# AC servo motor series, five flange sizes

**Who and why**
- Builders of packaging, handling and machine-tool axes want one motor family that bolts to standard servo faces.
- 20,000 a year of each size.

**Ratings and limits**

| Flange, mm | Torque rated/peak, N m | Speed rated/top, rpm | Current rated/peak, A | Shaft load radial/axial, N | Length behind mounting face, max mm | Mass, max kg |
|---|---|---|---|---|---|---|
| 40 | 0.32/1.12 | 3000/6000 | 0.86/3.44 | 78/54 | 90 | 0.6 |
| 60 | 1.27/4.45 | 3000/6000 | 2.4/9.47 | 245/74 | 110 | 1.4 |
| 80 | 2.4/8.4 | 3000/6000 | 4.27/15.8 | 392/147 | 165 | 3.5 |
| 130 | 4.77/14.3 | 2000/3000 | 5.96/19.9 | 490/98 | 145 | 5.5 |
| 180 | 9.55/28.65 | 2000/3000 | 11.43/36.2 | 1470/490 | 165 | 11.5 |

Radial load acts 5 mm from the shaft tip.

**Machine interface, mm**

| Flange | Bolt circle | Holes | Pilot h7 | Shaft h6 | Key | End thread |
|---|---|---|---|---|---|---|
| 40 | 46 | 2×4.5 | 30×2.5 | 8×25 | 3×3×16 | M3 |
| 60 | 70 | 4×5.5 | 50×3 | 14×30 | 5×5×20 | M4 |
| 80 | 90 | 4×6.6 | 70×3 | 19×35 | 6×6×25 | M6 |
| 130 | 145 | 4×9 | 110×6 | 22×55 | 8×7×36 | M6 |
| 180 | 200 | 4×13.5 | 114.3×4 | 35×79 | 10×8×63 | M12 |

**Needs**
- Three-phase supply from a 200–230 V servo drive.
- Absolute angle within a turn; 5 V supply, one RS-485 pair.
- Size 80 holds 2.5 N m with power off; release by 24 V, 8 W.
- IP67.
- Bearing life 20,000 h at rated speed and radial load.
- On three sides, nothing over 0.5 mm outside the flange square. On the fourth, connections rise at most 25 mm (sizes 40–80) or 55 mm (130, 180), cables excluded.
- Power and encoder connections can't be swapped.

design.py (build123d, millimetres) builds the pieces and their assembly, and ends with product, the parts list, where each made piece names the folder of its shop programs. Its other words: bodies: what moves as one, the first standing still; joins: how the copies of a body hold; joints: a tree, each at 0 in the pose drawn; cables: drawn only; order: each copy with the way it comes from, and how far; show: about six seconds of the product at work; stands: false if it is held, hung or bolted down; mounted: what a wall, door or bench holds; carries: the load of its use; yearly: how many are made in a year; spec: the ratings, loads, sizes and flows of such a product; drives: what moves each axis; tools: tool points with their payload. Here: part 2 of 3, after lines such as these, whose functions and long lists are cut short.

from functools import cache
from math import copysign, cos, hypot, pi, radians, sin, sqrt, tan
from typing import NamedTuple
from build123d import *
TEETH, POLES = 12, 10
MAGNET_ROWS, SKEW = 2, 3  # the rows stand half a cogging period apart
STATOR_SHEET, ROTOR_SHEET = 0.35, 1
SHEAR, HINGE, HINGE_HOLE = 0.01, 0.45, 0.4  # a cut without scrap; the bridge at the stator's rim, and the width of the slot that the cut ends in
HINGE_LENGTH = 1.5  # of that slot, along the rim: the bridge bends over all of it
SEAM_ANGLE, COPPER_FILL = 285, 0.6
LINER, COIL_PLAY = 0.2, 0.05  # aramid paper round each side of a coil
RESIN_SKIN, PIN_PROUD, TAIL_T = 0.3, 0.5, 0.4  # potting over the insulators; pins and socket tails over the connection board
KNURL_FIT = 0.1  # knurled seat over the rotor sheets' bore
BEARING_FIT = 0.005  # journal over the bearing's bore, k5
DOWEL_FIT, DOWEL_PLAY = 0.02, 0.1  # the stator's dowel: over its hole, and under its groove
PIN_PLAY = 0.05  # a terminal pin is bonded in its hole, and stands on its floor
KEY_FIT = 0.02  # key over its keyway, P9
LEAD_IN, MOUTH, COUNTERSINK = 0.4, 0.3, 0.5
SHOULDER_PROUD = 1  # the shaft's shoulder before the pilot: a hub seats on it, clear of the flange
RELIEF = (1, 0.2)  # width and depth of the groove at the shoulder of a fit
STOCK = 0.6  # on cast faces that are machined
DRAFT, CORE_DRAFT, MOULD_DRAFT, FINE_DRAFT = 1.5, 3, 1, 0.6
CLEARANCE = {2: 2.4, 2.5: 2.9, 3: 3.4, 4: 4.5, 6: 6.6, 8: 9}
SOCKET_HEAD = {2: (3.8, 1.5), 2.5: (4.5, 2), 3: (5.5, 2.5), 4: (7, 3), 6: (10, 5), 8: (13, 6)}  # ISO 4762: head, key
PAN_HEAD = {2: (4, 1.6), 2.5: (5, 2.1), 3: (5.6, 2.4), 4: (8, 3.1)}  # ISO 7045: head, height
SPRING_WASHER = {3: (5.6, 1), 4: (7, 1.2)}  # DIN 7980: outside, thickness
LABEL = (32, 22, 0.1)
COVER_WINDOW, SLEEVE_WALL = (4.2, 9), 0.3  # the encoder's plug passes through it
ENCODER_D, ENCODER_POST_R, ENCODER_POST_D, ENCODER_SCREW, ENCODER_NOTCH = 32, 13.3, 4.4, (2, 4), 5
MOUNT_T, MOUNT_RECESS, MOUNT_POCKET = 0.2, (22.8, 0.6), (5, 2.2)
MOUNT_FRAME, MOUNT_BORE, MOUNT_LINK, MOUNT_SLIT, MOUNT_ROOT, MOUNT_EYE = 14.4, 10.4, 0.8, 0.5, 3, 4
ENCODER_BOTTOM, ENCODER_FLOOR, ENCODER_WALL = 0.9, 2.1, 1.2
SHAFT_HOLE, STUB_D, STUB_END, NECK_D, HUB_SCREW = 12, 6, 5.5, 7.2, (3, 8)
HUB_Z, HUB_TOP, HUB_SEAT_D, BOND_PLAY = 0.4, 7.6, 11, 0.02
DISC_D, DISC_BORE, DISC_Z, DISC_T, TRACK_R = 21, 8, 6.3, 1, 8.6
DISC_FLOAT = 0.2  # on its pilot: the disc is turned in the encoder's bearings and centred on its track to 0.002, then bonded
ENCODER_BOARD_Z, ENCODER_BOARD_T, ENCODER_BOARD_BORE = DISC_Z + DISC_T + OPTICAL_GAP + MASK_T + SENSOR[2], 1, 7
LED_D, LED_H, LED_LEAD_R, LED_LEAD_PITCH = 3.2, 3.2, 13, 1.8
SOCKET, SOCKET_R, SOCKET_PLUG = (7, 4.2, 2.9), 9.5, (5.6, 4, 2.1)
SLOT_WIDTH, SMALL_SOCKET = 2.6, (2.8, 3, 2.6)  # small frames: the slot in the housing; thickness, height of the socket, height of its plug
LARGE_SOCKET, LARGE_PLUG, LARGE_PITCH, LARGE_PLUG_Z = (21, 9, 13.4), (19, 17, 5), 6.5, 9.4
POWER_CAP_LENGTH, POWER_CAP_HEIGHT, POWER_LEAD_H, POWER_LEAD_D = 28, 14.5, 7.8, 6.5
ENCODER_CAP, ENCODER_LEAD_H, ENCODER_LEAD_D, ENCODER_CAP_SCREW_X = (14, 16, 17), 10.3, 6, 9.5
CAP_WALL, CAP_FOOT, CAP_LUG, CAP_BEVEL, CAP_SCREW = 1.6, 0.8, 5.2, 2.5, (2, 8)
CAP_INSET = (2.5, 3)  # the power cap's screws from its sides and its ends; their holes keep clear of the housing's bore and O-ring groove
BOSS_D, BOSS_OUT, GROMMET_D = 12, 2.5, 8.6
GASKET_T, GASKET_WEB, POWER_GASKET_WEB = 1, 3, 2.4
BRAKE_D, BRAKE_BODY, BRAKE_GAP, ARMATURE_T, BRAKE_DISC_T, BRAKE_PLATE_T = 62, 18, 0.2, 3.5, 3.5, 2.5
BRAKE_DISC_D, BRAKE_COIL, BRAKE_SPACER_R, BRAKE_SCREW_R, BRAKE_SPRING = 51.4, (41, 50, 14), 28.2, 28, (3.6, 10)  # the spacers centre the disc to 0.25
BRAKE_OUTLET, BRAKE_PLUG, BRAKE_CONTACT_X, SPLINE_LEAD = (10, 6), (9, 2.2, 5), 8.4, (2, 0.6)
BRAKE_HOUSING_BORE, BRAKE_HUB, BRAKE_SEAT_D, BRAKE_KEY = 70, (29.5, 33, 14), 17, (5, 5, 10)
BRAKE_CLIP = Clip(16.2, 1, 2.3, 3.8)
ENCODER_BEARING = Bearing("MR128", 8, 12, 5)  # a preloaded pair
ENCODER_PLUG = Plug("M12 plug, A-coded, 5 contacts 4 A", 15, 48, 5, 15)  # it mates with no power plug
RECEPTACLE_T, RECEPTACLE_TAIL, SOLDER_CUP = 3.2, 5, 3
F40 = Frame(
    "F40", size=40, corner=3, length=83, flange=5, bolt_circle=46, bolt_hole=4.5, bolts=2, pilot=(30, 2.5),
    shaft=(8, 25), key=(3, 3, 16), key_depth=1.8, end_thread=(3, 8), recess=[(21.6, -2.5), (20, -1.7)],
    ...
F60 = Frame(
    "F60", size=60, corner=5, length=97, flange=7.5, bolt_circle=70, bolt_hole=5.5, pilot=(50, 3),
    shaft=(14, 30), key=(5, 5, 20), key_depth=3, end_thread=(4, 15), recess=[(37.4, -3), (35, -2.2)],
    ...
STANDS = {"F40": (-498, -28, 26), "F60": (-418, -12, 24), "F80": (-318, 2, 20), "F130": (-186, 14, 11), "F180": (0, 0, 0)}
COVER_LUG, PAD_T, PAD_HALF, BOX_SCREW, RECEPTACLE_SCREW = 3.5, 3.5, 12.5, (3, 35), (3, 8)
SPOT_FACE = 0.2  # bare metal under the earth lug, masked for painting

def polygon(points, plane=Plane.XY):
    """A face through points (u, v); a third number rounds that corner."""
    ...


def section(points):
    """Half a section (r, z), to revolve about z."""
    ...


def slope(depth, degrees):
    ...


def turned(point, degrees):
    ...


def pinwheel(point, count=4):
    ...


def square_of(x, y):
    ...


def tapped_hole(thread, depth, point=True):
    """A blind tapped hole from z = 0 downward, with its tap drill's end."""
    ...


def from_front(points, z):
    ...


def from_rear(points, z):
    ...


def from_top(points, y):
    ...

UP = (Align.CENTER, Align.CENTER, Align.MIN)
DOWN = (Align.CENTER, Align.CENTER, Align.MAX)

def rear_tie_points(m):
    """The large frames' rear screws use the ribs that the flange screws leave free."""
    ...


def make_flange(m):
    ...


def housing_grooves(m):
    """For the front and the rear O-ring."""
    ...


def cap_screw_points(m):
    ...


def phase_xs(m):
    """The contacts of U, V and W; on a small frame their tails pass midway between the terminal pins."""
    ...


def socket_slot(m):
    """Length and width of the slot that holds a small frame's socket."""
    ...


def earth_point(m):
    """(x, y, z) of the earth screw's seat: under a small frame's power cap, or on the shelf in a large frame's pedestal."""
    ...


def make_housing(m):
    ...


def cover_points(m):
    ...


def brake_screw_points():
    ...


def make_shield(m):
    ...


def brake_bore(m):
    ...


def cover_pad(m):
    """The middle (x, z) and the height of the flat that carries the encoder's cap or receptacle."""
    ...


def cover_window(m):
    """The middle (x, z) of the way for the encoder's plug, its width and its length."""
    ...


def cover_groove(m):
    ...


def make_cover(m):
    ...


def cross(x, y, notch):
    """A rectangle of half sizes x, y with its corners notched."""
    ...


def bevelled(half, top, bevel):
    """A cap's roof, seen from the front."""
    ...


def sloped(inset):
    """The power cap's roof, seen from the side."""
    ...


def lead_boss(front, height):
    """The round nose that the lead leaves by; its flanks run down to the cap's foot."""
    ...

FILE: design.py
def grommet_bore(front, height):
    return Plane((0, front - CAP_WALL - 1, height), z_dir=(0, 1, 0)) * Solid.make_cone(GROMMET_D / 2 - 0.05, GROMMET_D / 2 + 0.05, CAP_WALL + BOSS_OUT + 2)


CAP_NOTCH = CAP_INSET[1] + 2.4


@cache
def make_power_cap(m):
    x, y, top = m.cap_width / 2, POWER_CAP_LENGTH / 2, POWER_CAP_HEIGHT
    with BuildPart() as part:
        extrude(polygon(cross(x, y, CAP_NOTCH), Plane.XY.offset(CAP_FOOT)), top - CAP_FOOT, taper=MOULD_DRAFT)
        extrude(bevelled(x + 0.2, top + 0.01, CAP_BEVEL), y + 1, both=True, mode=Mode.INTERSECT)
        extrude(sloped(0), x + 1, both=True, mode=Mode.INTERSECT)
        extrude(polygon([(u, v, 2) for u, v in square_of(x, y)], Plane.XY.offset(CAP_FOOT)), CAP_LUG - CAP_FOOT, taper=MOULD_DRAFT)
        add(lead_boss(y, POWER_LEAD_H))
        with Locations(*cap_screw_points(m)):
            Cylinder(2.2, CAP_FOOT, align=UP)  # the feet set the gasket's squeeze
            Cylinder(CLEARANCE[CAP_SCREW[0]] / 2, CAP_LUG, align=UP, mode=Mode.SUBTRACT)
        with BuildPart(mode=Mode.SUBTRACT):
            extrude(polygon(cross(x - CAP_WALL, y - CAP_WALL, CAP_NOTCH), Plane.XY.offset(CAP_FOOT)), top - CAP_WALL - CAP_FOOT, taper=MOULD_DRAFT)
            extrude(bevelled(x - CAP_WALL + 0.2, top - CAP_WALL + 0.01, CAP_BEVEL - 0.9), y, both=True, mode=Mode.INTERSECT)
            extrude(sloped(CAP_WALL), x, both=True, mode=Mode.INTERSECT)
        add(grommet_bore(y, POWER_LEAD_H), mode=Mode.SUBTRACT)
    return part.part


@cache
def make_encoder_cap():
    x, y, top = ENCODER_CAP[0] / 2, ENCODER_CAP[1] / 2, ENCODER_CAP[2]
    with BuildPart() as part:
        extrude(polygon([(u, v, 1.5) for u, v in square_of(x, y)], Plane.XY.offset(CAP_FOOT)), top - CAP_FOOT, taper=MOULD_DRAFT)
        fillet(part.edges().group_by(Axis.Z)[-1], 1)
        extrude(polygon([(u, v, 3) for u, v in square_of(ENCODER_CAP_SCREW_X + 2.5, y - 0.5)], Plane.XY.offset(CAP_FOOT)), CAP_LUG - CAP_FOOT, taper=MOULD_DRAFT)
        add(lead_boss(y, ENCODER_LEAD_H))
        with Locations((ENCODER_CAP_SCREW_X, 0), (-ENCODER_CAP_SCREW_X, 0)):
            Cylinder(2.2, CAP_FOOT, align=UP)
            Cylinder(CLEARANCE[CAP_SCREW[0]] / 2, CAP_LUG, align=UP, mode=Mode.SUBTRACT)
        extrude(polygon(square_of(x - CAP_WALL, y - CAP_WALL), Plane.XY.offset(CAP_FOOT)), top - CAP_WALL - CAP_FOOT, taper=MOULD_DRAFT, mode=Mode.SUBTRACT)
        add(grommet_bore(y, ENCODER_LEAD_H), mode=Mode.SUBTRACT)
    return part.part


def power_gasket_outlines(m):
    x, y = m.cap_width / 2, POWER_CAP_LENGTH / 2
    return cross(x, y, CAP_NOTCH), cross(x - POWER_GASKET_WEB, y - POWER_GASKET_WEB, CAP_NOTCH)


def encoder_gasket_outlines():
    x, y = ENCODER_CAP[0] / 2, ENCODER_CAP[1] / 2
    side = [(x + 3, -y), (x + 3, -2.3), (x + 0.2, -2.3), (x + 0.2, 2.3), (x + 3, 2.3), (x + 3, y)]  # notched round the cap's feet
    return side + [(-u, -v) for u, v in side], square_of(x - GASKET_WEB, y - GASKET_WEB)


def gasket(outside, window):
    with BuildPart() as part:
        extrude(polygon(outside), GASKET_T)
        extrude(polygon(window), GASKET_T, mode=Mode.SUBTRACT)
    return part.part


@cache
def make_power_gasket(m):
    return gasket(*power_gasket_outlines(m))


@cache
def make_encoder_gasket():
    return gasket(*encoder_gasket_outlines())


def label_outline():
    return [(x, y, 1) for x, y in square_of(LABEL[0] / 2, LABEL[1] / 2)]


@cache
def make_label():
    with BuildPart() as part:
        extrude(polygon(label_outline()), LABEL[2])
    return part.part


# ---------------------------------------------------------------- shaft; z = 0 in the mounting face
def shoulder_z(m):
    return -m.pilot[1] - SHOULDER_PROUD


def brake_z(m):
    """The faces of the brake, from the rear: its seat, pole face, armature, disc and cover plate."""
    seat = m.shield_z - m.spigot[0]
    pole = seat - BRAKE_BODY
    armature = pole - BRAKE_GAP - ARMATURE_T
    return seat, pole, armature, armature - BRAKE_DISC_T, armature - BRAKE_DISC_T - BRAKE_PLATE_T


def brake_hub_z(m):
    return round(brake_z(m)[2] + 2.5 - BRAKE_HUB[2], 1)


def shaft_steps(m):
    """(diameter, where it ends), from the tip to the rear. The tip is h6, the journals k5."""
    shoulder = min(m.seat - 0.4, round(m.rear.bore + 0.26 * (m.rear.d - m.rear.bore)))
    track = [(m.track, m.seal_z + m.seal[1] - LEAD_IN)] if m.track < m.front.bore else []
    steps = [(m.shaft[0] - 0.005, shoulder_z(m)), *track, (m.front.bore + BEARING_FIT, m.bearing_end), (m.collar, m.stack_z), (m.seat + KNURL_FIT, m.stack_end)]
    if m.brake:
        steps += [(m.seat - 1, brake_hub_z(m)), (BRAKE_SEAT_D + BEARING_FIT, brake_hub_z(m) + BRAKE_HUB[2] + BRAKE_CLIP.thick + 2)]
    return steps + [(shoulder, m.rear_z), (m.rear.bore + BEARING_FIT, m.rear_z + m.rear.width + 0.3), (NECK_D, m.encoder_z - 0.5), (STUB_D - 0.02, m.encoder_z + STUB_END)]


def shaft_outline(m):
    """(r, z) from the tip to the rear; each step that a piece is pushed over has a lead-in."""
    steps, z, points = shaft_steps(m), -m.shaft[1], []
    sizes = [0] + [d for d, _ in steps] + [0]
    for (d, end), before, after in zip(steps, sizes, sizes[2:]):
        lead = [0.2 + d / 40 if not other else LEAD_IN if d - other > 4 * LEAD_IN else max(0, (d - other) / 2) for other in (before, after)]
        points += [(d / 2 - lead[0], z), (d / 2, z + lead[0])] if lead[0] else [(d / 2, z)]
        points += [(d / 2, end - lead[1]), (d / 2 - lead[1], end)] if lead[1] else [(d / 2, end)]
        z = end
    return [p for p, q in zip(points, [(0, 0)] + points) if hypot(p[0] - q[0], p[1] - q[1]) > 1e-6]


def shaft_grooves(m):
    """(diameter, from, width): the retaining rings' grooves, and a relief at the shoulder of each fit."""
    width, depth, clip = *RELIEF, m.shaft_clip
    fits = [(m.shaft[0], shoulder_z(m) - width), (m.front.bore, m.bearing_end - width), (m.seat, m.stack_z), (m.rear.bore, m.rear_z)]
    rings = [(clip.groove, m.bearing_z - clip.thick - 0.1, clip.thick + 0.1)]
    if m.brake:
        fits += [(BRAKE_SEAT_D, brake_hub_z(m))]
        rings += [(BRAKE_CLIP.groove, brake_hub_z(m) + BRAKE_HUB[2], BRAKE_CLIP.thick + 0.1)]
    return rings + [(d - 2 * depth, z, width) for d, z in fits]


def keyway_floor(m):
    return m.shaft[0] / 2 - m.key_depth


def brake_keyway(m):
    """Its middle along the shaft, and its floor."""
    return brake_hub_z(m) + BRAKE_HUB[2] / 2, BRAKE_SEAT_D / 2 - 3


STUB_THREAD = 7


def centre_d(m):
    """The mouth of the 60 degree centre round the tip's thread."""
    return round(1.2 * m.end_thread[0], 1)


@cache
def make_shaft(m):
    outline, (width, _, length) = shaft_outline(m), m.key
    tip, end = outline[0][1], outline[-1][1]
    with BuildPart() as part:
        revolve(section([(0, tip), *outline, (0, end)]), Axis.Z)
        for d, z, groove in shaft_grooves(m):
            revolve(section([(d / 2, z), (m.collar, z), (m.collar, z + groove), (d / 2, z + groove)]), Axis.Z, mode=Mode.SUBTRACT)
        with BuildSketch(Plane((0, keyway_floor(m), tip), x_dir=(0, 0, 1), z_dir=(0, 1, 0))):
            SlotOverall(2 * length, width - KEY_FIT)
        extrude(amount=m.key_depth + 1, mode=Mode.SUBTRACT)
        if m.brake:
            with BuildSketch(Plane((0, brake_keyway(m)[1], brake_keyway(m)[0]), x_dir=(0, 0, 1), z_dir=(0, 1, 0))):
                SlotOverall(BRAKE_KEY[2], BRAKE_KEY[0] - KEY_FIT)
            extrude(amount=4, mode=Mode.SUBTRACT)
        for place, (thread, depth) in ((from_front([(0, 0)], tip), m.end_thread), (from_rear([(0, 0)], end), (HUB_SCREW[0], STUB_THREAD))):
            with Locations(place):
                add(tapped_hole(thread, depth), mode=Mode.SUBTRACT)
        with Locations((0, 0, tip)):
            Cone(centre_d(m) / 2, 0, slope(centre_d(m) / 2, 60), align=UP, mode=Mode.SUBTRACT)
    return part.part


# ---------------------------------------------------------------- stator
def half_slot(m, inset, y):
    """Half of the slot that lies along +x, from y on the back of the shoe, by the tooth's flank and the yoke, to the middle."""
    def across(r, y):
        return (r - y * sin(pi / TEETH)) / cos(pi / TEETH), y

    flank = [turned((r, -m.tooth / 2 - inset), 180 / TEETH) for r in (m.shoe + inset, m.yoke - inset)]
    return [across(m.shoe + inset, y), *flank, across(m.yoke - inset, inset)]


def both_sides(half):
    """An outline from its half above the x axis."""
    return [(x, -y) for x, y in half if y] + half[::-1]


def open_slot(m):
    return both_sides([(m.bore / 2 - 1, m.opening / 2), *half_slot(m, 0, m.opening / 2)])


def slot_angles():
    return [360 / TEETH * (k + 0.5) for k in range(TEETH)]


def hinge_r(m):
    return (m.stator + m.shrink_fit) / 2 - HINGE - HINGE_HOLE / 2


def stator_cut(m):
    """From and to which radius the yoke is sheared: from each winding slot into its hinge's slot."""
    return m.yoke / cos(pi / TEETH) - 0.1, hinge_r(m) - HINGE_HOLE / 2 + 0.02


def hinge_points(m):
    """The centres of both ends of each hinge's slot."""
    return [[turned((hinge_r(m), side * (HINGE_LENGTH - HINGE_HOLE) / 2), a) for side in (1, -1)] for a in slot_angles() if a != SEAM_ANGLE]


def seam_outline(m):
    """A notch in place of one hinge: there the chain opens."""
    r, half = hinge_r(m) - HINGE_HOLE / 2, HINGE_HOLE / 2
    return [turned(p, SEAM_ANGLE) for p in both_sides([(r, half), (r + 1.5, half)])]


def notch_outline(m):
    """In the rim, behind the top tooth: a groove along the whole core, which slides onto the housing's dowel."""
    half, rim = (m.dowel[0] + DOWEL_PLAY) / 2, m.stator / 2
    return [(-half, rim - m.notch, 0.2), (half, rim - m.notch, 0.2), (half, rim + 0.6), (-half, rim + 0.6)]


@cache
def make_stator_sheet(m):
    """A chain of twelve teeth. The core is opened out straight, so that the nozzle has room round each tooth; wound, it is rolled shut again."""
    start, end = stator_cut(m)
    with BuildPart() as part:
        with BuildSketch():
            Circle((m.stator + m.shrink_fit) / 2)
            Circle(m.bore / 2, mode=Mode.SUBTRACT)
            with PolarLocations(0, TEETH, slot_angles()[0]):
                add(polygon(open_slot(m)), mode=Mode.SUBTRACT)
            with PolarLocations(start, TEETH, slot_angles()[0]):
                Rectangle(end - start, SHEAR, align=(Align.MIN, Align.CENTER), mode=Mode.SUBTRACT)
            for ends in hinge_points(m):
                SlotArc(Edge.make_line(*ends), HINGE_HOLE, mode=Mode.SUBTRACT)
            add(polygon(seam_outline(m)), mode=Mode.SUBTRACT)
            add(polygon(notch_outline(m)), mode=Mode.SUBTRACT)
        extrude(amount=STATOR_SHEET)
    return part.part


def liner_outline(m):
    return both_sides(half_slot(m, 0, 0))


@cache
def make_liner(m):
    """Its cuffs stand out of the core beside the insulators. After winding its two flaps are folded over the slot's opening and down between the coils."""
    cell = half_slot(m, LINER, LINER)
    flaps = [(cell[0][0], LINER), (cell[-1][0], LINER), (cell[-1][0], -LINER), (cell[0][0], -LINER)]
    with BuildPart() as part:
        with BuildSketch(Plane.XY.offset(-m.cuff)):
            add(polygon(liner_outline(m)))
            for side in (1, -1):
                add(polygon([(x, side * y) for x, y in cell]), mode=Mode.SUBTRACT)
        extrude(amount=m.core + 2 * m.cuff)
        extrude(polygon(flaps, Plane.XY.offset(-m.cuff - m.inner_build)), m.core + 2 * (m.cuff + m.inner_build))
    return part.part


def winding(m):
    """A coil's wire diameter and its grams: two coils in series, two such pairs in parallel, in star."""
    copper = COPPER_FILL * (m.yoke - m.shoe - 2 * LINER) * (m.coil_build + m.inner_build) / 2
    return round(sqrt(4 * copper / m.turns / pi), 2), round(copper * (2 * m.core + 4 * m.cuff + 2 * m.tooth + 3 * m.coil_build) * 8.9e-3, 1)


def coil_pins(m):
    """The two terminal pins of the tooth along +x."""
    return [(m.yoke + m.cheek / 2, side * m.pin_y) for side in (1, -1)]


def wrap(m):
    """Radius and height of a coil's end, wrapped round its pin."""
    wire = winding(m)[0]
    return m.pin / 2 + wire, round(max(1, 2 * wire), 1)


def ledge_h(m):
    """The insulator's ledges, where the pins stand."""
    return m.insulator_h - wrap(m)[1] - 0.2


def pin_foot(m):
    return ledge_h(m) - 4 * m.pin


@cache
def make_insulator(m):
    """Caps the tooth along +x at z = 0, between two liners' cuffs: a guard inside, and outside a cheek that holds the pins and carries the board."""
    inside, outside = m.bore / 2 + 0.2, m.yoke + m.cheek
    guard_y, cheek_y, rest_y = m.shoe * tan(pi / TEETH) - m.opening / 2 - 0.2, m.yoke * tan(pi / TEETH) - 0.3, m.pin_y - wrap(m)[0] - 0.15
    guard = [(inside, guard_y), (m.shoe, guard_y)]
    cheek = [(m.yoke, cheek_y), (m.yoke + 0.6 * m.cheek, cheek_y), (outside, slope(outside, 10))]
    shrunk = slope(ledge_h(m) - m.cuff, FINE_DRAFT)
    with BuildPart() as part:
        extrude(polygon(both_sides([*guard, (m.shoe, m.tooth / 2), (m.yoke, m.tooth / 2), *cheek])), m.cuff)
        for outline, height in ((guard, m.guard_h), (cheek, ledge_h(m))):
            extrude(polygon(both_sides(outline), Plane.XY.offset(m.cuff)), height - m.cuff, taper=FINE_DRAFT)
        extrude(polygon(both_sides([(m.yoke + shrunk, rest_y), (outside - shrunk, rest_y)]), Plane.XY.offset(ledge_h(m))), m.insulator_h - ledge_h(m), taper=FINE_DRAFT)
        with Locations(from_rear(coil_pins(m), pin_foot(m))):
            Cylinder((m.pin + PIN_PLAY) / 2, m.insulator_h, align=UP, mode=Mode.SUBTRACT)
    return part.part


def pin_length(m):
    return round(m.insulator_h + m.board_t + PIN_PROUD - pin_foot(m), 1)


@cache
def make_terminal_pin(m):
    with BuildPart() as part:
        Cylinder(m.pin / 2, pin_length(m), align=UP)
    return part.part


@cache
def coil_turns(m):
    """On the tooth along +x; z = 0 is the core's rear end."""
    inner, outer, window = m.shoe + LINER, m.yoke - LINER, (m.tooth + 2 * LINER, m.core + 2 * m.cuff)
    with BuildPart() as part:
        for r, build in ((inner, m.inner_build), (outer, m.coil_build)):
            with BuildSketch(Plane((r, 0, -m.core / 2), x_dir=(0, 1, 0), z_dir=(1, 0, 0))):
                RectangleRounded(window[0] + 2 * build, window[1] + 2 * build, build)
        loft(ruled=True)
        with Locations(((inner + outer) / 2, 0, -m.core / 2)):
            Box(2 * (outer - inner), *window, mode=Mode.SUBTRACT)
    return part.part


@cache
def make_coil(m):
    """Each end crosses a ledge of the rear insulator, and is wrapped round a pin and soldered."""
    wire, (r, height) = winding(m)[0], wrap(m)
    with BuildPart() as part:
        add(coil_turns(m))
        with Locations(from_rear(coil_pins(m), ledge_h(m))):
            Box(m.cheek / 2 + LINER + 0.3, wire, wire, align=(Align.MAX, Align.CENTER, Align.MIN))
            Cylinder(r, height, align=UP)
            Cylinder((m.pin + BOND_PLAY) / 2, height, align=UP, mode=Mode.SUBTRACT)
    return part.part


def board_rings(m):
    """The connection board's inside and outside radius."""
    return m.bore / 2 + RESIN_SKIN, m.yoke + m.cheek + 0.9 if m.large else m.front_bore / 2


def pin_points(m):
    return [turned(pin, 360 / TEETH * k) for k in range(TEETH) for pin in coil_pins(m)]


def phase_y(m):
    return m.shoe + 0.4 * (m.yoke - m.shoe)


def phase_points(m):
    """The pads of U, V and W."""
    return [(x, phase_y(m)) for x in phase_xs(m)]


def board_holes(m):
    """For the terminal pins and at the socket's pads."""
    return round(m.pin + 0.2, 1), round(0.6 * m.wire + 0.1, 1)


@cache
def make_connection_board(m):
    with BuildPart() as part:
        with BuildSketch():
            Circle(board_rings(m)[1])
            Circle(board_rings(m)[0], mode=Mode.SUBTRACT)
            for points, d in zip((pin_points(m), phase_points(m)), board_holes(m)):
                with Locations(*points):
                    Circle(d / 2, mode=Mode.SUBTRACT)
        extrude(amount=m.board_t)
    return part.part


def contact_xs(m):
    return phase_xs(m) + [BRAKE_CONTACT_X, -BRAKE_CONTACT_X] * m.brake


def socket_mouth(m, play=0.0):
    """A small frame's; one corner is cut off as a key."""
    x, y = socket_slot(m)[0] / 2 - 0.4 - play, SMALL_SOCKET[0] / 2 - 0.55 - play
    return [(x, y), (-x, y), (-x, -y), (x - 0.7, -y), (x, 0.7 - y)]


@cache
def make_small_socket(m):
    """z = 0 on the housing's top, +y toward the shaft. Its neck shuts the slot, and its tails lie on the connection board's pads."""
    (length, width), (thick, height, _) = socket_slot(m), SMALL_SOCKET
    with BuildPart() as part:
        with BuildSketch():
            SlotOverall(length - 0.04, width - 0.04)
        extrude(amount=-6)
        with Locations((0, 0, -m.half)):
            Cylinder(m.stator / 2, 2 * width, rotation=(90, 0, 0), mode=Mode.SUBTRACT)
        Box(length + 0.4, thick, height, align=UP)
        extrude(polygon(socket_mouth(m), Plane.XY.offset(0.5)), height, mode=Mode.SUBTRACT)
        with Locations(*[(x, 0) for x in phase_xs(m)]):
            Box(m.tail, TAIL_T, m.half - phase_y(m) + board_holes(m)[1] / 2 + 0.2, align=DOWN)
        if m.brake:  # two arms bring the brake's wires out of the potting
            with Locations((BRAKE_CONTACT_X, TAIL_T / 2), (-BRAKE_CONTACT_X, TAIL_T / 2)):
                Box(1.6, 1.3, m.half - BRAKE_D / 2, align=(Align.CENTER, Align.MAX, Align.MAX))
    return part.part


@cache
def make_small_plug(m):
    """On the lead's cores, which leave it toward the shaft."""
    thick, height, head = SMALL_SOCKET
    with BuildPart() as part:
        extrude(polygon(socket_mouth(m, 0.02), Plane.XY.offset(0.7)), height - 0.7)
        with Locations((0, -thick / 2, height)):
            Box(socket_slot(m)[0] + 0.4, 2 * thick, head, align=(Align.CENTER, Align.MIN, Align.MIN))
    return part.part


def large_plug_outline(play=0.0):
    """(x, z); one corner is cut off as a key."""
    x, z = LARGE_PLUG[0] / 2 + play, LARGE_PLUG[2] / 2 + play
    return [(u, LARGE_PLUG_Z + v) for u, v in ((x, z), (-x, z), (-x, -z), (x - 1.5, -z), (x, 1.5 - z))]


@cache
def make_large_socket(m):
    """Stands on the connection board, its pins in the pads; its mouth faces +y, under the pedestal's hole."""
    with BuildPart() as part:
        Box(*LARGE_SOCKET, align=UP)
        extrude(polygon(large_plug_outline(0.05), Plane.XZ.offset(LARGE_SOCKET[1] / 2 - 2)), LARGE_SOCKET[1], dir=(0, 1, 0), mode=Mode.SUBTRACT)
        with Locations(*[(x, 0) for x in phase_xs(m)]):
            Cylinder(board_holes(m)[1] / 2 - 0.1, m.board_t, align=DOWN)
    return part.part


@cache
def make_large_plug():
    with BuildPart() as part:
        extrude(polygon(large_plug_outline(), Plane.XZ.offset(LARGE_SOCKET[1] / 2 - 2)), LARGE_PLUG[1], dir=(0, 1, 0))
    return part.part


def socket_seat(m):
    """Where the winding's socket and its plug stand, in the motor's axes."""
    return Location((0, phase_y(m), m.board_top)) if m.large else from_top([(0, m.slot_z)], m.half)[0]

@cache
def make_potting(m, rear):
    """Epoxy, cast round a mandrel over the end turns once the stator is in its housing; z = 0 on the core's end."""
    inside, (board_in, board_out) = m.bore / 2, board_rings(m)
    if rear:
        outside, top = board_out + RESIN_SKIN if m.large else m.stator / 2, m.insulator_h + m.board_t + 2 * PIN_PROUD
        face = [(outside, top), (inside, top)]
    else:
        outside, top = m.front_bore / 2, m.insulator_h + RESIN_SKIN
        face = [(outside, top), (m.yoke, top), (inside, m.guard_h + RESIN_SKIN)]
    with BuildPart() as part:
        revolve(section([(inside, 0), (outside, 0), *face]), Axis.Z)
        with PolarLocations(0, TEETH, slot_angles()[0]):
            add(extrude(polygon(liner_outline(m)), m.cuff, mode=Mode.PRIVATE), mode=Mode.SUBTRACT)
            with Locations((0, 0, -m.core)):
                add(make_liner(m), mode=Mode.SUBTRACT)
        with PolarLocations(0, TEETH):
            add(make_insulator(m), mode=Mode.SUBTRACT)
            add(make_coil(m) if rear else coil_turns(m), mode=Mode.SUBTRACT)
        if rear:
            with Locations((0, 0, m.insulator_h)):
                add(ring(2 * board_in, 2 * board_out, m.board_t), mode=Mode.SUBTRACT)
            with Locations(from_rear(pin_points(m), ledge_h(m))):
                Cylinder((m.pin + BOND_PLAY) / 2, pin_foot(m) + pin_length(m) - ledge_h(m), align=UP, mode=Mode.SUBTRACT)
            with Locations(Pos(0, 0, -m.core_end) * socket_seat(m)):
                add(make_large_socket(m) if m.large else make_small_socket(m), mode=Mode.SUBTRACT)
    return part.solids().sort_by(SortBy.VOLUME)[-1]


# ---------------------------------------------------------------- rotor
def rotor_outline(m):
    """A flat for each magnet."""
    return [turned((m.core_flat / cos(pi / POLES), 0, 0.5), 360 / POLES * (k + 0.5)) for k in range(POLES)]


def lightening_points(m):
    return pinwheel((m.seat / 4 + m.core_flat / 2 - 1, 0), POLES) if m.lightening else []


@cache
def make_rotor_sheet(m):
    with BuildPart() as part:
        with BuildSketch():
            add(polygon(rotor_outline(m)))
            Circle(m.seat / 2, mode=Mode.SUBTRACT)
            if m.lightening:
                with Locations(*lightening_points(m)):
                    Circle(m.lightening / 2, mode=Mode.SUBTRACT)
        extrude(amount=ROTOR_SHEET)
    return part.part


def magnet_size(m):
    return round(1.9 * m.core_flat * tan(pi / POLES), 1), m.stack / MAGNET_ROWS, m.magnet


@cache
def make_magnet(m):
    """A loaf whose edges are two fifths as thick as its crown; its flat lies on the core's flat at +x."""
    (width, length, thick), flat = magnet_size(m), m.core_flat
    edge = flat + 0.4 * thick
    with BuildPart() as part:
        with BuildSketch():
            with BuildLine():
                Polyline((edge, -width / 2), (flat, -width / 2), (flat, width / 2), (edge, width / 2))
                ThreePointArc((edge, width / 2), (flat + thick, 0), (edge, -width / 2))
            make_face()
        extrude(amount=length)
    return part.part


def ring(inside, outside, height):
    with BuildPart() as part:
        Cylinder(outside / 2, height, align=UP)
        Hole(inside / 2)
    return part.part


@cache
def make_band(m):
    return ring(m.rotor - 2 * m.band, m.rotor, m.stack)


# ---------------------------------------------------------------- encoder; z = 0 on its seat
def encoder_posts():
    """Each is tapped through: the spring is screwed to its foot, the board to its top."""
    return pinwheel(turned((ENCODER_POST_R, 0), 45), 2)


def encoder_notches():
    """In base and board: a driver reaches the spring's screws through them, and a feeler the gap."""
    return pinwheel(turned((ENCODER_POST_R, 0), 135), 2)


def led_leads():
    return [(side * LED_LEAD_PITCH / 2, -LED_LEAD_R) for side in (1, -1)]


def notched_disc():
    with BuildSketch() as disc:
        Circle(ENCODER_D / 2)
        with PolarLocations(ENCODER_POST_R + ENCODER_NOTCH / 2, 2, 135):
            SlotCenterToCenter(ENCODER_NOTCH, ENCODER_NOTCH, mode=Mode.SUBTRACT)
    return disc.sketch


def mount_outline(root=MOUNT_ROOT):
    """A square frame. A link runs along each of its sides, from a root at one corner to a screw's eye at the next."""
    half, eye = MOUNT_FRAME / 2, encoder_posts()[0][1]
    inner, outer = half + MOUNT_SLIT, half + MOUNT_SLIT + MOUNT_LINK
    side = [(outer, -half, 1.2), (outer, eye), (inner, eye), (inner, root - half, 0.4 * MOUNT_SLIT), (half, root - half, 0.4 * MOUNT_SLIT)]
    with BuildSketch() as outline:
        add(polygon([turned(p, 90 * k) for k in range(4) for p in side]))
        with Locations(*encoder_posts(), *encoder_notches()):
            Circle(MOUNT_EYE / 2)
        fillet(outline.vertices().sort_by(lambda v: hypot(v.X, v.Y))[-8:], 0.5)
    return outline.sketch


@cache
def make_encoder_mount():
    """Two parallel links tie the frame to the shield, and two across them to the encoder: stiff against turning, soft across the shaft, along it and in tilt."""
    with BuildPart() as part:
        extrude(mount_outline(), MOUNT_T)
        Hole(MOUNT_BORE / 2)
        with Locations(*encoder_posts(), *encoder_notches()):
            Hole(CLEARANCE[ENCODER_SCREW[0]] / 2)
    return part.part


@cache
def base_moulding():
    """A cup, whose rim carries the board; its bore and its posts are drilled afterwards."""
    r, bore, boss_top, high = ENCODER_D / 2, ENCODER_BEARING.d / 2, HUB_Z + ENCODER_BEARING.width, ENCODER_BOARD_Z - ENCODER_BOTTOM
    with BuildPart() as part:
        extrude(Plane.XY.offset(ENCODER_BOTTOM) * notched_disc(), high, taper=FINE_DRAFT)
        revolve(section([(bore - 0.15, ENCODER_BOTTOM), (bore - 0.1, boss_top), (bore + 1, boss_top), (bore + 1.05, ENCODER_FLOOR), (r - ENCODER_WALL - 0.1, ENCODER_FLOOR, 0.5),
                         (r - ENCODER_WALL, ENCODER_BOARD_Z), (0, ENCODER_BOARD_Z), (0, ENCODER_BOTTOM)]), Axis.Z, mode=Mode.SUBTRACT)
        with Locations(from_rear(encoder_posts(), ENCODER_BOTTOM)):
            Cone(ENCODER_POST_D / 2 + 0.1, ENCODER_POST_D / 2, high, align=UP)
            Cylinder(ENCODER_POST_D / 2 - 0.2, ENCODER_BOTTOM - MOUNT_T, align=DOWN)
        # the lamp's nest, open toward its leads
        with Locations((0, -TRACK_R, ENCODER_FLOOR)):
            Box(LED_D + 2.2, LED_D + 1.6, 2, align=UP)
            Cylinder(LED_D / 2 + 0.05, boss_top, align=UP, mode=Mode.SUBTRACT)
            Box(LED_LEAD_PITCH + 0.8, LED_D, 2, align=(Align.CENTER, Align.MAX, Align.MIN), mode=Mode.SUBTRACT)
        Cone(bore - 0.15, bore - 0.05, ENCODER_BOARD_Z, align=UP, mode=Mode.SUBTRACT)
    return part.part


@cache
def make_encoder_base():
    with BuildPart() as part:
        add(base_moulding())
        Hole((ENCODER_BEARING.d + BOND_PLAY) / 2)
        with Locations(*encoder_posts()):
            Hole(ENCODER_SCREW[0] / 2)
    return part.part


def hub_outline():
    """(r, z) from the front face to the rear face; its shoulder touches the inner ring only."""
    journal, shoulder, pilot, end = (ENCODER_BEARING.bore - BOND_PLAY) / 2, ENCODER_BEARING.bore / 2 + 0.6, DISC_BORE / 2 - DISC_FLOAT, HUB_Z + ENCODER_BEARING.width
    return [(journal - 0.3, HUB_Z), (journal, HUB_Z + 0.3), (journal, end), (shoulder, end), (shoulder, end + 0.2), (HUB_SEAT_D / 2, end + 0.2), (HUB_SEAT_D / 2, DISC_Z),
            (pilot, DISC_Z), (pilot, HUB_TOP - 0.3), (pilot - 0.3, HUB_TOP)]


def hub_bore():
    return [(STUB_D / 2 + 0.3, HUB_Z), (STUB_D / 2, HUB_Z + 0.3), (STUB_D / 2, STUB_END), (CLEARANCE[HUB_SCREW[0]] / 2, STUB_END)]


@cache
def make_encoder_hub():
    with BuildPart() as part:
        revolve(section([*hub_outline(), (hub_bore()[-1][0], HUB_TOP), *hub_bore()[::-1]]), Axis.Z)
    return part.part


def encoder_board_holes():
    """(x, y, diameter): the screws, with play to line the mask up on the tracks, and the lamp's leads."""
    return [(*p, CLEARANCE[ENCODER_SCREW[0]]) for p in encoder_posts()] + [(*p, 0.7) for p in led_leads()]


@cache
def make_encoder_board():
    with BuildPart() as part:
        extrude(notched_disc(), ENCODER_BOARD_T)
        for x, y, d in [(0, 0, ENCODER_BOARD_BORE), *encoder_board_holes()]:
            with Locations((x, y)):
                Hole(d / 2)
    return part.part


@cache
def make_code_disc():
    return ring(DISC_BORE, DISC_D, DISC_T)


def block(length, width, height):
    with BuildPart() as part:
        Box(length, width, height, align=UP)
    return part.part


@cache
def make_lamp():
    """Stands on the base's floor; its leads pass outside the disc and up through the board."""
    wire, r = 0.4, LED_D / 2
    with BuildPart() as part:
        revolve(section([(0, 0), (r, 0), (r, LED_H, r - 0.3), (0, LED_H)]), Axis.Z)
        for x, y in led_leads():
            with Locations((x, 0, 0.3)):
                Box(wire, -y - TRACK_R, wire, align=(Align.CENTER, Align.MAX, Align.MIN))
            with Locations((x, y + TRACK_R, 0.3)):
                Box(wire, wire, ENCODER_BOARD_Z + ENCODER_BOARD_T + 0.3 - ENCODER_FLOOR, align=UP)
    return part.part


@cache
def make_socket_plug(play=0.0):
    """On the encoder's cores; it stands 1 out of the socket."""
    with BuildPart() as part:
        with Locations((0, SOCKET[1] / 2 + 1, SOCKET[2] / 2)):
            Box(SOCKET_PLUG[0] + play, SOCKET_PLUG[1], SOCKET_PLUG[2] + play, align=(Align.CENTER, Align.MAX, Align.CENTER))
    return part.part


@cache
def make_socket():
    """The board's keyed socket; its mouth faces +y."""
    with BuildPart() as part:
        Box(*SOCKET, align=UP)
        add(make_socket_plug(0.04), mode=Mode.SUBTRACT)
    return part.part


# ---------------------------------------------------------------- bought parts
@cache
def make_socket_screw(d, length):
    head, key = SOCKET_HEAD[d]
    with BuildPart() as part:
        revolve(section([(0, -length), (0.4 * d, -length), (d / 2, 0.1 * d - length), (d / 2, 0), (head / 2, 0), (head / 2, 0.9 * d), (head / 2 - 0.1 * d, d), (0, d)]), Axis.Z)
        with BuildSketch(Plane.XY.offset(d)):
            RegularPolygon(key / 2, 6, major_radius=False)
        extrude(amount=-0.55 * d, mode=Mode.SUBTRACT)
    return part.part


@cache
def make_pan_screw(d, length):
    head, height = PAN_HEAD[d]
    with BuildPart() as part:
        revolve(section([(0, -length), (0.4 * d, -length), (d / 2, 0.1 * d - length), (d / 2, 0), (head / 2, 0), (head / 2, height, 0.6 * height), (0, height)]), Axis.Z)
        with Locations((0, 0, height), Location((0, 0, height), 90)):
            Box(0.55 * head, 0.12 * head, 0.55 * height, align=DOWN, mode=Mode.SUBTRACT)
    return part.part


def race_r(b):
    return (b.bore + 0.32 * (b.d - b.bore)) / 2


def raceway(b, r):
    return [(r, 0.35 * b.width), (r - 0.05 * b.width, 0.45 * b.width), (r - 0.05 * b.width, 0.55 * b.width), (r, 0.65 * b.width)]


@cache
def make_inner_ring(b):
    r, c = b.bore / 2, 0.3
    with BuildPart() as part:
        revolve(section([(r + c, 0), (race_r(b), 0), *raceway(b, race_r(b)), (race_r(b), b.width), (r + c, b.width), (r, b.width - c), (r, c)]), Axis.Z)
    return part.part


@cache
def make_outer_ring(b):
    """With the balls and both seals."""
    r, inner, land, c = b.d / 2, race_r(b) + 0.05, (b.d + b.bore) / 2 - race_r(b), 0.3
    with BuildPart() as part:
        revolve(section([(inner, c), (land, c), (land, 0), (r - c, 0), (r, c), (r, b.width - c), (r - c, b.width), (land, b.width), (land, b.width - c), (inner, b.width - c), *raceway(b, inner)[::-1]]), Axis.Z)
    return part.part


@cache
def make_clip(clip, way):
    """As it sits in its groove; way is 1 on a shaft and -1 in a bore."""
    r = clip.groove / 2
    with BuildPart() as part:
        with BuildSketch():
            Circle(r + clip.back * (way > 0))
            Circle(r - clip.back * (way < 0), mode=Mode.SUBTRACT)
            eyes = [turned((0, r + way * (clip.lug / 2 + 0.05)), side * 45 * clip.lug / r) for side in (1, -1)]
            with Locations(*eyes):
                Circle(clip.lug / 2 - 0.1)
                Circle(clip.lug / 6, mode=Mode.SUBTRACT)
            with Locations((0, r)):
                Rectangle(clip.lug / 2, 2 * clip.lug + 1, mode=Mode.SUBTRACT)
        extrude(amount=clip.thick)
    return part.part


WASHER_SET, WAVES = 0.2, 3  # the waves are drawn higher than their gap by WASHER_SET


def washer_radii(m):
    outer = m.rear.d / 2 - 0.3
    return outer - m.washer[0], outer


def washer_load(m):
    """Newtons, as fitted: 5 to 7 for each mm of the bearing's bore."""
    (width, thick, squeeze), (inner, outer) = m.washer, washer_radii(m)
    return round(206000 * width * thick ** 3 * WAVES ** 4 * outer / inner * squeeze / (2.4 * (inner + outer) ** 3))


@cache
def make_wave_washer(m):
    (inner, outer), thick = washer_radii(m), m.washer[1]
    rise = (m.washer_gap + WASHER_SET - thick) / 2
    edges = [Edge.make_spline([(*turned((r, 0), a), z + rise * (1 + cos(radians(WAVES * a)))) for a in range(0, 360, 15)], periodic=True)
             for r, z in ((inner, 0), (outer, 0), (outer, thick), (inner, thick))]
    with BuildPart() as part:
        add(Solid(Shell([Face.make_surface_from_curves(a, b) for a, b in zip(edges, edges[1:] + edges[:1])])).fix())
    return part.part


@cache
def make_oil_seal(m):
    """Its face at z = 0: the case, a groove, the dust lip; behind them the sprung lip."""
    r, outer, width = m.track / 2, m.seal[0] / 2, m.seal[1]
    span = outer - r
    groove = [(r + 0.72 * span, 0), (r + 0.68 * span, 0.7), (r + 0.56 * span, 0.7), (r + 0.52 * span, 0)] if m.large else []
    face = [(outer - 0.3, 0), *groove, (r + 0.36 * span, 0), (r + 0.32 * span, 0.7), (r + 0.2 * span, 0.7), (r + 0.14 * span, 0), (r + 0.02, 0)]
    lips = [(r + 0.02, 0.4), (r + 0.5, 0.3 * width), (r - 0.15, 0.65 * width), (r + 0.6, 0.85 * width), (r + 0.35 * span, 0.85 * width)]
    hollow = [(r + 0.35 * span, 1.7), (outer - 1.2, 1.7), (outer - 1.2, width), (outer - 0.3, width), (outer + 0.05, width - 0.6), (outer + 0.05, 0.3)]
    with BuildPart() as part:
        revolve(section(face + lips + hollow), Axis.Z)
    return part.part


@cache
def make_o_ring(bore, cord):
    with BuildPart() as part:
        Torus((bore + cord) / 2, cord / 2)
    return part.part


@cache
def make_key(width, height, length, square_end=True):
    """DIN 6885; it lies on y = 0, from z = 0 to its length."""
    with BuildPart() as part:
        with BuildSketch(Plane((0, 0, length / 2), x_dir=(0, 0, 1), z_dir=(0, 1, 0))):
            SlotOverall(length, width)
            if square_end:
                Rectangle(length / 2, width, align=(Align.MAX, Align.CENTER))
        extrude(amount=height)
        chamfer(part.edges().group_by(Axis.Y)[-1], 0.05 * width)
    return part.part


@cache
def make_receptacle(r):
    """Its flange on z = 0, the barrel with its thread or bayonet pins above, the solder cups below."""
    top, outer = RECEPTACLE_T + r.height, r.barrel / 2
    thread = [p for k in range(1 if r.bayonet else int((r.height - 5) / 1.4)) for p in ((outer, RECEPTACLE_T + 3 + 1.4 * k), (outer - 0.6, RECEPTACLE_T + 3.55 + 1.4 * k), (outer, RECEPTACLE_T + 4.1 + 1.4 * k))]
    with BuildPart() as part:
        add(make_flange_gasket(r, RECEPTACLE_T))
        revolve(section([(0, -RECEPTACLE_TAIL), (r.tail / 2, -RECEPTACLE_TAIL), (r.tail / 2, 0), (r.tail / 2 + 0.6, 0), (r.tail / 2 + 0.6, RECEPTACLE_T), (outer - 0.8, RECEPTACLE_T),
                         (outer - 0.8, RECEPTACLE_T + 2.2), *thread, (outer, top - 0.8), (outer - 0.8, top), (outer - 2, top), (outer - 2, RECEPTACLE_T + 2), (0, RECEPTACLE_T + 2)]), Axis.Z)
        with Locations(from_rear(contact_points(r), -RECEPTACLE_TAIL - SOLDER_CUP)):
            Cylinder(r.tail / 18, RECEPTACLE_TAIL + SOLDER_CUP + top - 4, align=UP)
        with Locations((0, outer - 2.2, RECEPTACLE_T)):
            Box(1.6, 1.6, r.height - 1.5, align=UP)  # the key
        if r.bayonet:
            with Locations((0, 0, top - 3)):
                with PolarLocations(outer, 3, 90):
                    Cylinder(1, 1.6, rotation=(0, 90, 0))
    return part.part


def contact_points(r):
    return pinwheel(turned((r.tail * 0.22, 0), 45), r.pins)


@cache
def make_flange_gasket(r, thick):
    with BuildPart() as part:
        with BuildSketch():
            RectangleRounded(r.flange, r.flange, 3)
            Circle(r.tail / 2 + 0.3, mode=Mode.SUBTRACT)
            with Locations(*square_of(r.holes / 2, r.holes / 2)):
                Circle(1.6, mode=Mode.SUBTRACT)
        extrude(amount=thick)
    return part.part


@cache
def make_grommet(lead):
    """Moulded on its lead. Its collar on z = 0, its sleeve below, in the cap's nose; its bead behind the wall takes a pull."""
    r, depth, bead = GROMMET_D / 2 + 0.25, BOSS_OUT + CAP_WALL + 0.2, GROMMET_D / 2 + 0.7
    with BuildPart() as part:
        revolve(section([(lead / 2, -depth - 1.6), (r - 0.5, -depth - 1.6), (bead, -depth - 0.5), (bead, -depth), (r, -depth), (r, 0), (r + 0.7, 0), (r + 0.7, 1, 0.6), (lead / 2, 1)]), Axis.Z)
    return part.part


def sleeve_foot(m):
    """The sleeve in the cover ends where its window breaks into the cover's room."""
    x, z, width, length = cover_window(m)
    return round(sqrt((m.cover_bore / 2 - 0.35 - slope(z - length / 2 + STOCK, 2)) ** 2 - (abs(x) - width / 2) ** 2), 1)


@cache
def make_window_sleeve(m):
    width, length = COVER_WINDOW
    with BuildPart() as part:
        with BuildSketch():
            SlotOverall(length, width, rotation=90)
            SlotOverall(length - 2 * SLEEVE_WALL, width - 2 * SLEEVE_WALL, rotation=90, mode=Mode.SUBTRACT)
        extrude(amount=cover_pad(m)[2] + 0.5 - sleeve_foot(m))
    return part.part


@cache
def make_dowel(d, length):
    with BuildPart() as part:
        Cylinder(d / 2, length, align=UP)
        chamfer(part.edges().filter_by(GeomType.CIRCLE), d / 10)
    return part.part


def lug_t(m):
    """The thickness of the earth lug."""
    return 0.2 * m.earth_screw[0]


@cache
def make_lug(m):
    """A ring terminal; its crimp barrel points along +y, cranked clear of the spot face's rim."""
    d, thick = m.earth_screw[0], lug_t(m)
    with BuildPart() as part:
        Cylinder(0.95 * d, thick, align=UP)
        with Locations((0, 0, thick / 2)):
            Box(0.7 * d, 1.2 * d, thick / 2, align=(Align.CENTER, Align.MIN, Align.MIN))
        with Locations((0, 1.1 * d, thick / 2)):
            Box(0.7 * d, 0.8 * d, 0.7 * d, align=(Align.CENTER, Align.MIN, Align.MIN))
        Hole(d / 2 + 0.1)
    return part.part


@cache
def make_lock_washer(m):
    """A split ring, drawn flat; its thickness keeps the earth screw's tip off the stator."""
    d = m.earth_screw[0]
    outside, thick = SPRING_WASHER[d]
    with BuildPart() as part:
        with BuildSketch():
            Circle(outside / 2)
            Circle(d / 2 + 0.05, mode=Mode.SUBTRACT)
            Rectangle(outside, 0.3 * thick, align=(Align.MIN, Align.CENTER), mode=Mode.SUBTRACT)
        extrude(amount=thick)
    return part.part


@cache
def make_plug(plug):
    """A round plug with a threaded sleeve round its pins; it lies on y = 0, the lead enters at z = 0."""
    r = plug.d / 2
    with BuildPart() as part:
        with Locations((0, r, 0)):
            Cylinder(r, plug.length - 12, align=UP)
            Cylinder(0.8 * r, plug.length, align=UP)
        with Locations((0, r, plug.length)):
            Cylinder(0.6 * r, 9, align=DOWN, mode=Mode.SUBTRACT)
        with Locations(*[(u, r + v, plug.length - 10) for u, v in pinwheel((0.35 * r, 0), plug.pins)]):
            Cylinder(plug.d / 30, 8, align=UP)
    return part.part


def spline(play=0.0):
    """The outline of the brake hub's teeth."""
    root, tip = BRAKE_HUB[0] / 2 + play, BRAKE_HUB[1] / 2 + play
    tooth = [(root, -1.6 - play), (tip, -0.9 - play), (tip, 0.9 + play), (root, 1.6 + play)]
    return [turned(p, 20 * k) for k in range(18) for p in tooth]


def brake_spacer_points():
    return pinwheel((0, -BRAKE_SPACER_R), 3)


def brake_spring_points():
    return pinwheel((BRAKE_SCREW_R, 0), 6)


@cache
def make_brake_body(m):
    """Its pole face at z = 0."""
    inside, outside, depth = BRAKE_COIL
    with BuildPart() as part:
        add(ring(brake_bore(m), BRAKE_D, BRAKE_BODY))
        add(ring(inside, outside, depth), mode=Mode.SUBTRACT)
        with Locations(*brake_spring_points()):
            Cylinder(BRAKE_SPRING[0] / 2 + 0.2, BRAKE_SPRING[1] - BRAKE_GAP, align=UP, mode=Mode.SUBTRACT)
        with Locations(from_front(brake_spacer_points(), 0) + from_rear(brake_screw_points(), BRAKE_BODY)):
            add(tapped_hole(3, 8), mode=Mode.SUBTRACT)
        with Locations((0, outside / 2 - 2, 0)):
            Box(BRAKE_OUTLET[0] + 0.4, BRAKE_D / 4, BRAKE_OUTLET[1], align=(Align.CENTER, Align.MIN, Align.MIN), mode=Mode.SUBTRACT)
    return part.part


@cache
def make_brake_coil():
    """On its bobbin, whose arm carries the socket out through the outer pole."""
    with BuildPart() as part:
        add(ring(*BRAKE_COIL))
        with Locations((0, BRAKE_COIL[1] / 2 - 2, 1)):
            Box(BRAKE_OUTLET[0], (BRAKE_D - BRAKE_COIL[1]) / 2 + 4.4, BRAKE_OUTLET[1] - 1, align=(Align.CENTER, Align.MIN, Align.MIN))
    return part.part


@cache
def make_brake_plug():
    """Before the coil's arm, beside the armature."""
    with BuildPart() as part:
        with Locations((0, BRAKE_D / 2 + 0.2, 1)):
            Box(*BRAKE_PLUG, align=(Align.CENTER, Align.MIN, Align.MAX))
    return part.part


@cache
def make_brake_plate(thick, hole):
    with BuildPart() as part:
        add(ring(BRAKE_HUB[1] + 2.5, BRAKE_D, thick))
        with Locations(*brake_spacer_points()):
            Hole(hole / 2)
    return part.part


@cache
def make_brake_disc():
    with BuildPart() as part:
        Cylinder(BRAKE_DISC_D / 2, BRAKE_DISC_T, align=UP)
        extrude(polygon(spline(0.04)), BRAKE_DISC_T, mode=Mode.SUBTRACT)
        loft([polygon(spline(SPLINE_LEAD[1])), polygon(spline(0.04), Plane.XY.offset(SPLINE_LEAD[1]))], ruled=True, mode=Mode.SUBTRACT)
    return part.part


@cache
def make_brake_hub():
    """Its teeth taper toward the disc that comes over them."""
    (long, deep), length = SPLINE_LEAD, BRAKE_HUB[2]
    with BuildPart() as part:
        Cylinder(BRAKE_HUB[0] / 2 - 1, BRAKE_HUB[2], align=UP)
        loft([polygon(spline(play), Plane.XY.offset(z)) for play, z in ((0, length / 2), (0, length - long), (-deep, length))], ruled=True)
        Hole(BRAKE_SEAT_D / 2)
        Box(BRAKE_KEY[0] + 0.03, BRAKE_SEAT_D / 2 + 2.3, BRAKE_HUB[2], align=(Align.CENTER, Align.MIN, Align.MIN), mode=Mode.SUBTRACT)
    return part.part


# ---------------------------------------------------------------- places
def stand(m):
    x, y, turn = STANDS[m.name]
    return Location((x, y, m.half), turn) * Plane(origin=(0, 0, 0), x_dir=(-1, 0, 0), z_dir=(0, 1, 0)).location


def at(m, z, point=(0, 0), turn=0, flip=False):
    return stand(m) * Location((*point, z), (0, 180 * flip, turn))


def on_top(m, x, y, z):
    return stand(m) * from_top([(x, z)], y)[0]


def in_encoder(m, z, point=(0, 0)):
    return at(m, m.encoder_z, turn=m.encoder_turn) * Location((*point, z))


def on_pad(m, height=0.0, point=(0, 0)):
    x, z, y = cover_pad(m)
    return on_top(m, x, y, m.cover_z + z) * Location((*point, height))


def on_box(m, height=0.0, point=(0, 0)):
    return on_top(m, 0, m.half, m.box_z) * Location((*point, height))


def on_cap(m, height=0.0, point=(0, 0)):
    return on_top(m, 0, m.half, m.cap_z) * Location((*point, height))


def cover_sleeve_place(m):
    x, z, *_ = cover_window(m)
    return on_top(m, x, sleeve_foot(m), m.cover_z + z)


def nose(front, height):
    return Location((0, front + BOSS_OUT - slope(height, 0.6) + 0.05, height), (-90, 0, 0))


def label_place(m):
    if m.large:
        return on_top(m, 0, m.half, m.label_z)
    return stand(m) * Plane((-m.half, 0, m.label_z + 6), x_dir=(0, 0, 1), z_dir=(-1, 0, 0)).location


def earth_seat(m):
    """In the motor's axes; +y is the way of the lug's barrel."""
    x, y, z = earth_point(m)
    return from_top([(x, z)], y - SPOT_FACE)[0] * Rotation(0, 0, 75)


def earth_place(m, layer):
    """Of the lug, the washer and the screw's head."""
    layers = lug_t(m), SPRING_WASHER[m.earth_screw[0]][1]
    return stand(m) * earth_seat(m) * Pos(0, 0, sum(layers[:layer]))


def in_groove(m, z, groove):
    return at(m, z + groove[1] + groove[2] / 2)


def row_turn(m, sheet):
    return SKEW * (sheet * MAGNET_ROWS // m.rotor_sheets)


def tooth_angles():
    return [360 / TEETH * k for k in range(TEETH)]


def insulator_places(m):
    """The front ones, then the rear ones."""
    return [at(m, z, flip=z == m.stack_z) * Rotation(0, 0, a) for z in (m.stack_z, m.core_end) for a in tooth_angles()]


def magnet_places(m):
    return [(m.stack_z + row * magnet_size(m)[1], row * SKEW + 360 / POLES * k) for row in range(MAGNET_ROWS) for k in range(POLES)]


def dowel_place(m):
    return on_top(m, 0, m.stator / 2 - m.notch + 0.2, m.dowel_z)


def tie_head_z(m):
    return m.shield_z + (m.shield_lug if m.large else m.tie_seat)


def lead_path(m, encoder):
    """A flying lead, about 300 long: out of its cap toward the shaft, up, back over the motor and down to its plug."""
    x, z, y = cover_pad(m)
    if encoder:
        y, z = y + ENCODER_LEAD_H, m.cover_z + z - ENCODER_CAP[1] / 2
    else:
        x, y, z = 0, m.half + POWER_LEAD_H, m.cap_z - POWER_CAP_LENGTH / 2
    out, floor, far = z - BOSS_OUT - 2, (ENCODER_PLUG if encoder else m.plug).d / 2 - m.half, m.length + 40 + 25 * encoder
    side = lambda depth: x + 0.55 * (depth - out + 24)
    way = (0.48, 0, 0.88)
    return [((x, y, z + 3), (0, 0, -1)), ((x, y, out), (0, 0, -1)), ((x, y + 10, out - 17), (0, 0.85, -0.5)), ((x, y + 31, out - 24), (0, 1, 0)), ((side(out), y + 51, out), way),
            ((side(far), (y + floor) / 2 + 10, far), (0.04, -1, 0.1)), ((side(far + 28), floor, far + 28), way), ((side(far + 36), floor, far + 36), way)]


def plug_place(m, encoder):
    (x, _, z), way = lead_path(m, encoder)[-1]
    return stand(m) * Plane((x, -m.half, z), x_dir=(way[2], 0, -way[0]), z_dir=way).location


if __name__ == "__main__":
    assembly = Compound(children=[
        at(F40, 0) * make_flange(F40),  # F40 flange-1
        at(F40, F40.flange) * make_housing(F40),  # F40 housing-1
        at(F40, F40.shield_z) * make_shield(F40),  # F40 rear shield-1
        at(F40, F40.cover_z) * make_cover(F40),  # F40 encoder cover-1
        at(F40, 0) * make_shaft(F40),  # F40 shaft-1
        at(F40, -F40.shaft[1], (0, keyway_floor(F40))) * make_key(*F40.key),  # F40 key-1
        at(F40, F40.seal_z) * make_oil_seal(F40),  # F40 oil seal-1
        at(F40, F40.bearing_z) * make_inner_ring(F40.front),  # F40 front inner ring-1
        at(F40, F40.bearing_z) * make_outer_ring(F40.front),  # F40 front outer ring-1
        at(F40, F40.rear_z) * make_inner_ring(F40.rear),  # F40 rear inner ring-1
        at(F40, F40.rear_z) * make_outer_ring(F40.rear),  # F40 rear outer ring-1
        at(F40, F40.bearing_end) * make_clip(F40.bore_clip, -1),  # F40 bore clip-1
        at(F40, F40.bearing_z - F40.shaft_clip.thick) * make_clip(F40.shaft_clip, 1),  # F40 shaft clip-1
        at(F40, F40.rear_z + F40.rear.width - WASHER_SET / 2) * make_wave_washer(F40),  # F40 wave washer-1
        in_groove(F40, F40.flange, housing_grooves(F40)[0]) * make_o_ring(F40.front_bore, F40.cord),  # F40 front O ring-1
        in_groove(F40, F40.flange, housing_grooves(F40)[1]) * make_o_ring(F40.stator, F40.cord),  # F40 rear O ring-1
        in_groove(F40, F40.cover_z, cover_groove(F40)) * make_o_ring(F40.cover_bore, F40.cord),  # F40 cover O ring-1
        *[at(F40, F40.stack_z + k * STATOR_SHEET) * make_stator_sheet(F40) for k in range(F40.sheets)],  # F40 stator sheet
        dowel_place(F40) * make_dowel(*F40.dowel),  # F40 stator dowel-1
        *[at(F40, F40.stack_z, turn=a) * make_liner(F40) for a in slot_angles()],  # F40 slot liner
        *[place * make_insulator(F40) for place in insulator_places(F40)],  # F40 insulator
        *[at(F40, F40.core_end + pin_foot(F40), p) * make_terminal_pin(F40) for p in pin_points(F40)],  # F40 terminal pin
        *[at(F40, F40.core_end, turn=a) * make_coil(F40) for a in tooth_angles()],  # F40 coil
        at(F40, F40.board_z) * make_connection_board(F40),  # F40 connection board-1
        stand(F40) * socket_seat(F40) * make_small_socket(F40),  # F40 winding socket-1
        stand(F40) * socket_seat(F40) * make_small_plug(F40),  # F40 winding plug-1
        at(F40, F40.stack_z, flip=True) * make_potting(F40, False),  # F40 front potting-1
        at(F40, F40.core_end) * make_potting(F40, True),  # F40 rear potting-1
        earth_place(F40, 0) * make_lug(F40),  # F40 earth lug-1
        earth_place(F40, 1) * make_lock_washer(F40),  # F40 earth washer-1
        earth_place(F40, 2) * make_pan_screw(*F40.earth_screw),  # F40 earth screw-1
        *[at(F40, F40.stack_z + k * ROTOR_SHEET, turn=row_turn(F40, k)) * make_rotor_sheet(F40) for k in range(F40.rotor_sheets)],  # F40 rotor sheet
        *[at(F40, z, turn=a) * make_magnet(F40) for z, a in magnet_places(F40)],  # F40 magnet
        at(F40, F40.stack_z) * make_band(F40),  # F40 magnet band-1
        *[at(F40, tie_head_z(F40), p) * make_socket_screw(*F40.tie_screw) for p in rear_tie_points(F40)],  # F40 shield screw
        *[at(F40, F40.cover_z + COVER_LUG, p) * make_socket_screw(*F40.cover_screw) for p in cover_points(F40)],  # F40 cover screw
        cover_sleeve_place(F40) * make_window_sleeve(F40),  # F40 encoder wire sleeve-1
        on_cap(F40) * make_power_cap(F40),  # F40 power cap-1
        on_cap(F40) * make_power_gasket(F40),  # F40 power gasket-1
        plug_place(F40, False) * make_plug(F40.plug),  # F40 power plug-1
        at(F60, 0) * make_flange(F60),  # F60 flange-1
        at(F60, F60.flange) * make_housing(F60),  # F60 housing-1
        at(F60, F60.shield_z) * make_shield(F60),  # F60 rear shield-1
        at(F60, F60.cover_z) * make_cover(F60),  # F60 encoder cover-1
        at(F60, 0) * make_shaft(F60),  # F60 shaft-1
        at(F60, -F60.shaft[1], (0, keyway_floor(F60))) * make_key(*F60.key),  # F60 key-1
        at(F60, F60.seal_z) * make_oil_seal(F60),  # F60 oil seal-1
        at(F60, F60.bearing_z) * make_inner_ring(F60.front),  # F60 front inner ring-1
        at(F60, F60.bearing_z) * make_outer_ring(F60.front),  # F60 front outer ring-1
        at(F60, F60.rear_z) * make_inner_ring(F60.rear),  # F60 rear inner ring-1
        at(F60, F60.rear_z) * make_outer_ring(F60.rear),  # F60 rear outer ring-1
        at(F60, F60.bearing_end) * make_clip(F60.bore_clip, -1),  # F60 bore clip-1
        at(F60, F60.bearing_z - F60.shaft_clip.thick) * make_clip(F60.shaft_clip, 1),  # F60 shaft clip-1
        at(F60, F60.rear_z + F60.rear.width - WASHER_SET / 2) * make_wave_washer(F60),  # F60 wave washer-1
        in_groove(F60, F60.flange, housing_grooves(F60)[0]) * make_o_ring(F60.front_bore, F60.cord),  # F60 front O ring-1
        in_groove(F60, F60.flange, housing_grooves(F60)[1]) * make_o_ring(F60.stator, F60.cord),  # F60 rear O ring-1
        in_groove(F60, F60.cover_z, cover_groove(F60)) * make_o_ring(F60.cover_bore, F60.cord),  # F60 cover O ring-1
        *[at(F60, F60.stack_z + k * STATOR_SHEET) * make_stator_sheet(F60) for k in range(F60.sheets)],  # F60 stator sheet
        dowel_place(F60) * make_dowel(*F60.dowel),  # F60 stator dowel-1
        *[at(F60, F60.stack_z, turn=a) * make_liner(F60) for a in slot_angles()],  # F60 slot liner
        *[place * make_insulator(F60) for place in insulator_places(F60)],  # F60 insulator
        *[at(F60, F60.core_end + pin_foot(F60), p) * make_terminal_pin(F60) for p in pin_points(F60)],  # F60 terminal pin
        *[at(F60, F60.core_end, turn=a) * make_coil(F60) for a in tooth_angles()],  # F60 coil
        at(F60, F60.board_z) * make_connection_board(F60),  # F60 connection board-1
        stand(F60) * socket_seat(F60) * make_small_socket(F60),  # F60 winding socket-1
        stand(F60) * socket_seat(F60) * make_small_plug(F60),  # F60 winding plug-1
        at(F60, F60.stack_z, flip=True) * make_potting(F60, False),  # F60 front potting-1
        at(F60, F60.core_end) * make_potting(F60, True),  # F60 rear potting-1
        earth_place(F60, 0) * make_lug(F60),  # F60 earth lug-1
        earth_place(F60, 1) * make_lock_washer(F60),  # F60 earth washer-1
        earth_place(F60, 2) * make_pan_screw(*F60.earth_screw),  # F60 earth screw-1
        *[at(F60, F60.stack_z + k * ROTOR_SHEET, turn=row_turn(F60, k)) * make_rotor_sheet(F60) for k in range(F60.rotor_sheets)],  # F60 rotor sheet
        *[at(F60, z, turn=a) * make_magnet(F60) for z, a in magnet_places(F60)],  # F60 magnet
        at(F60, F60.stack_z) * make_band(F60),  # F60 magnet band-1
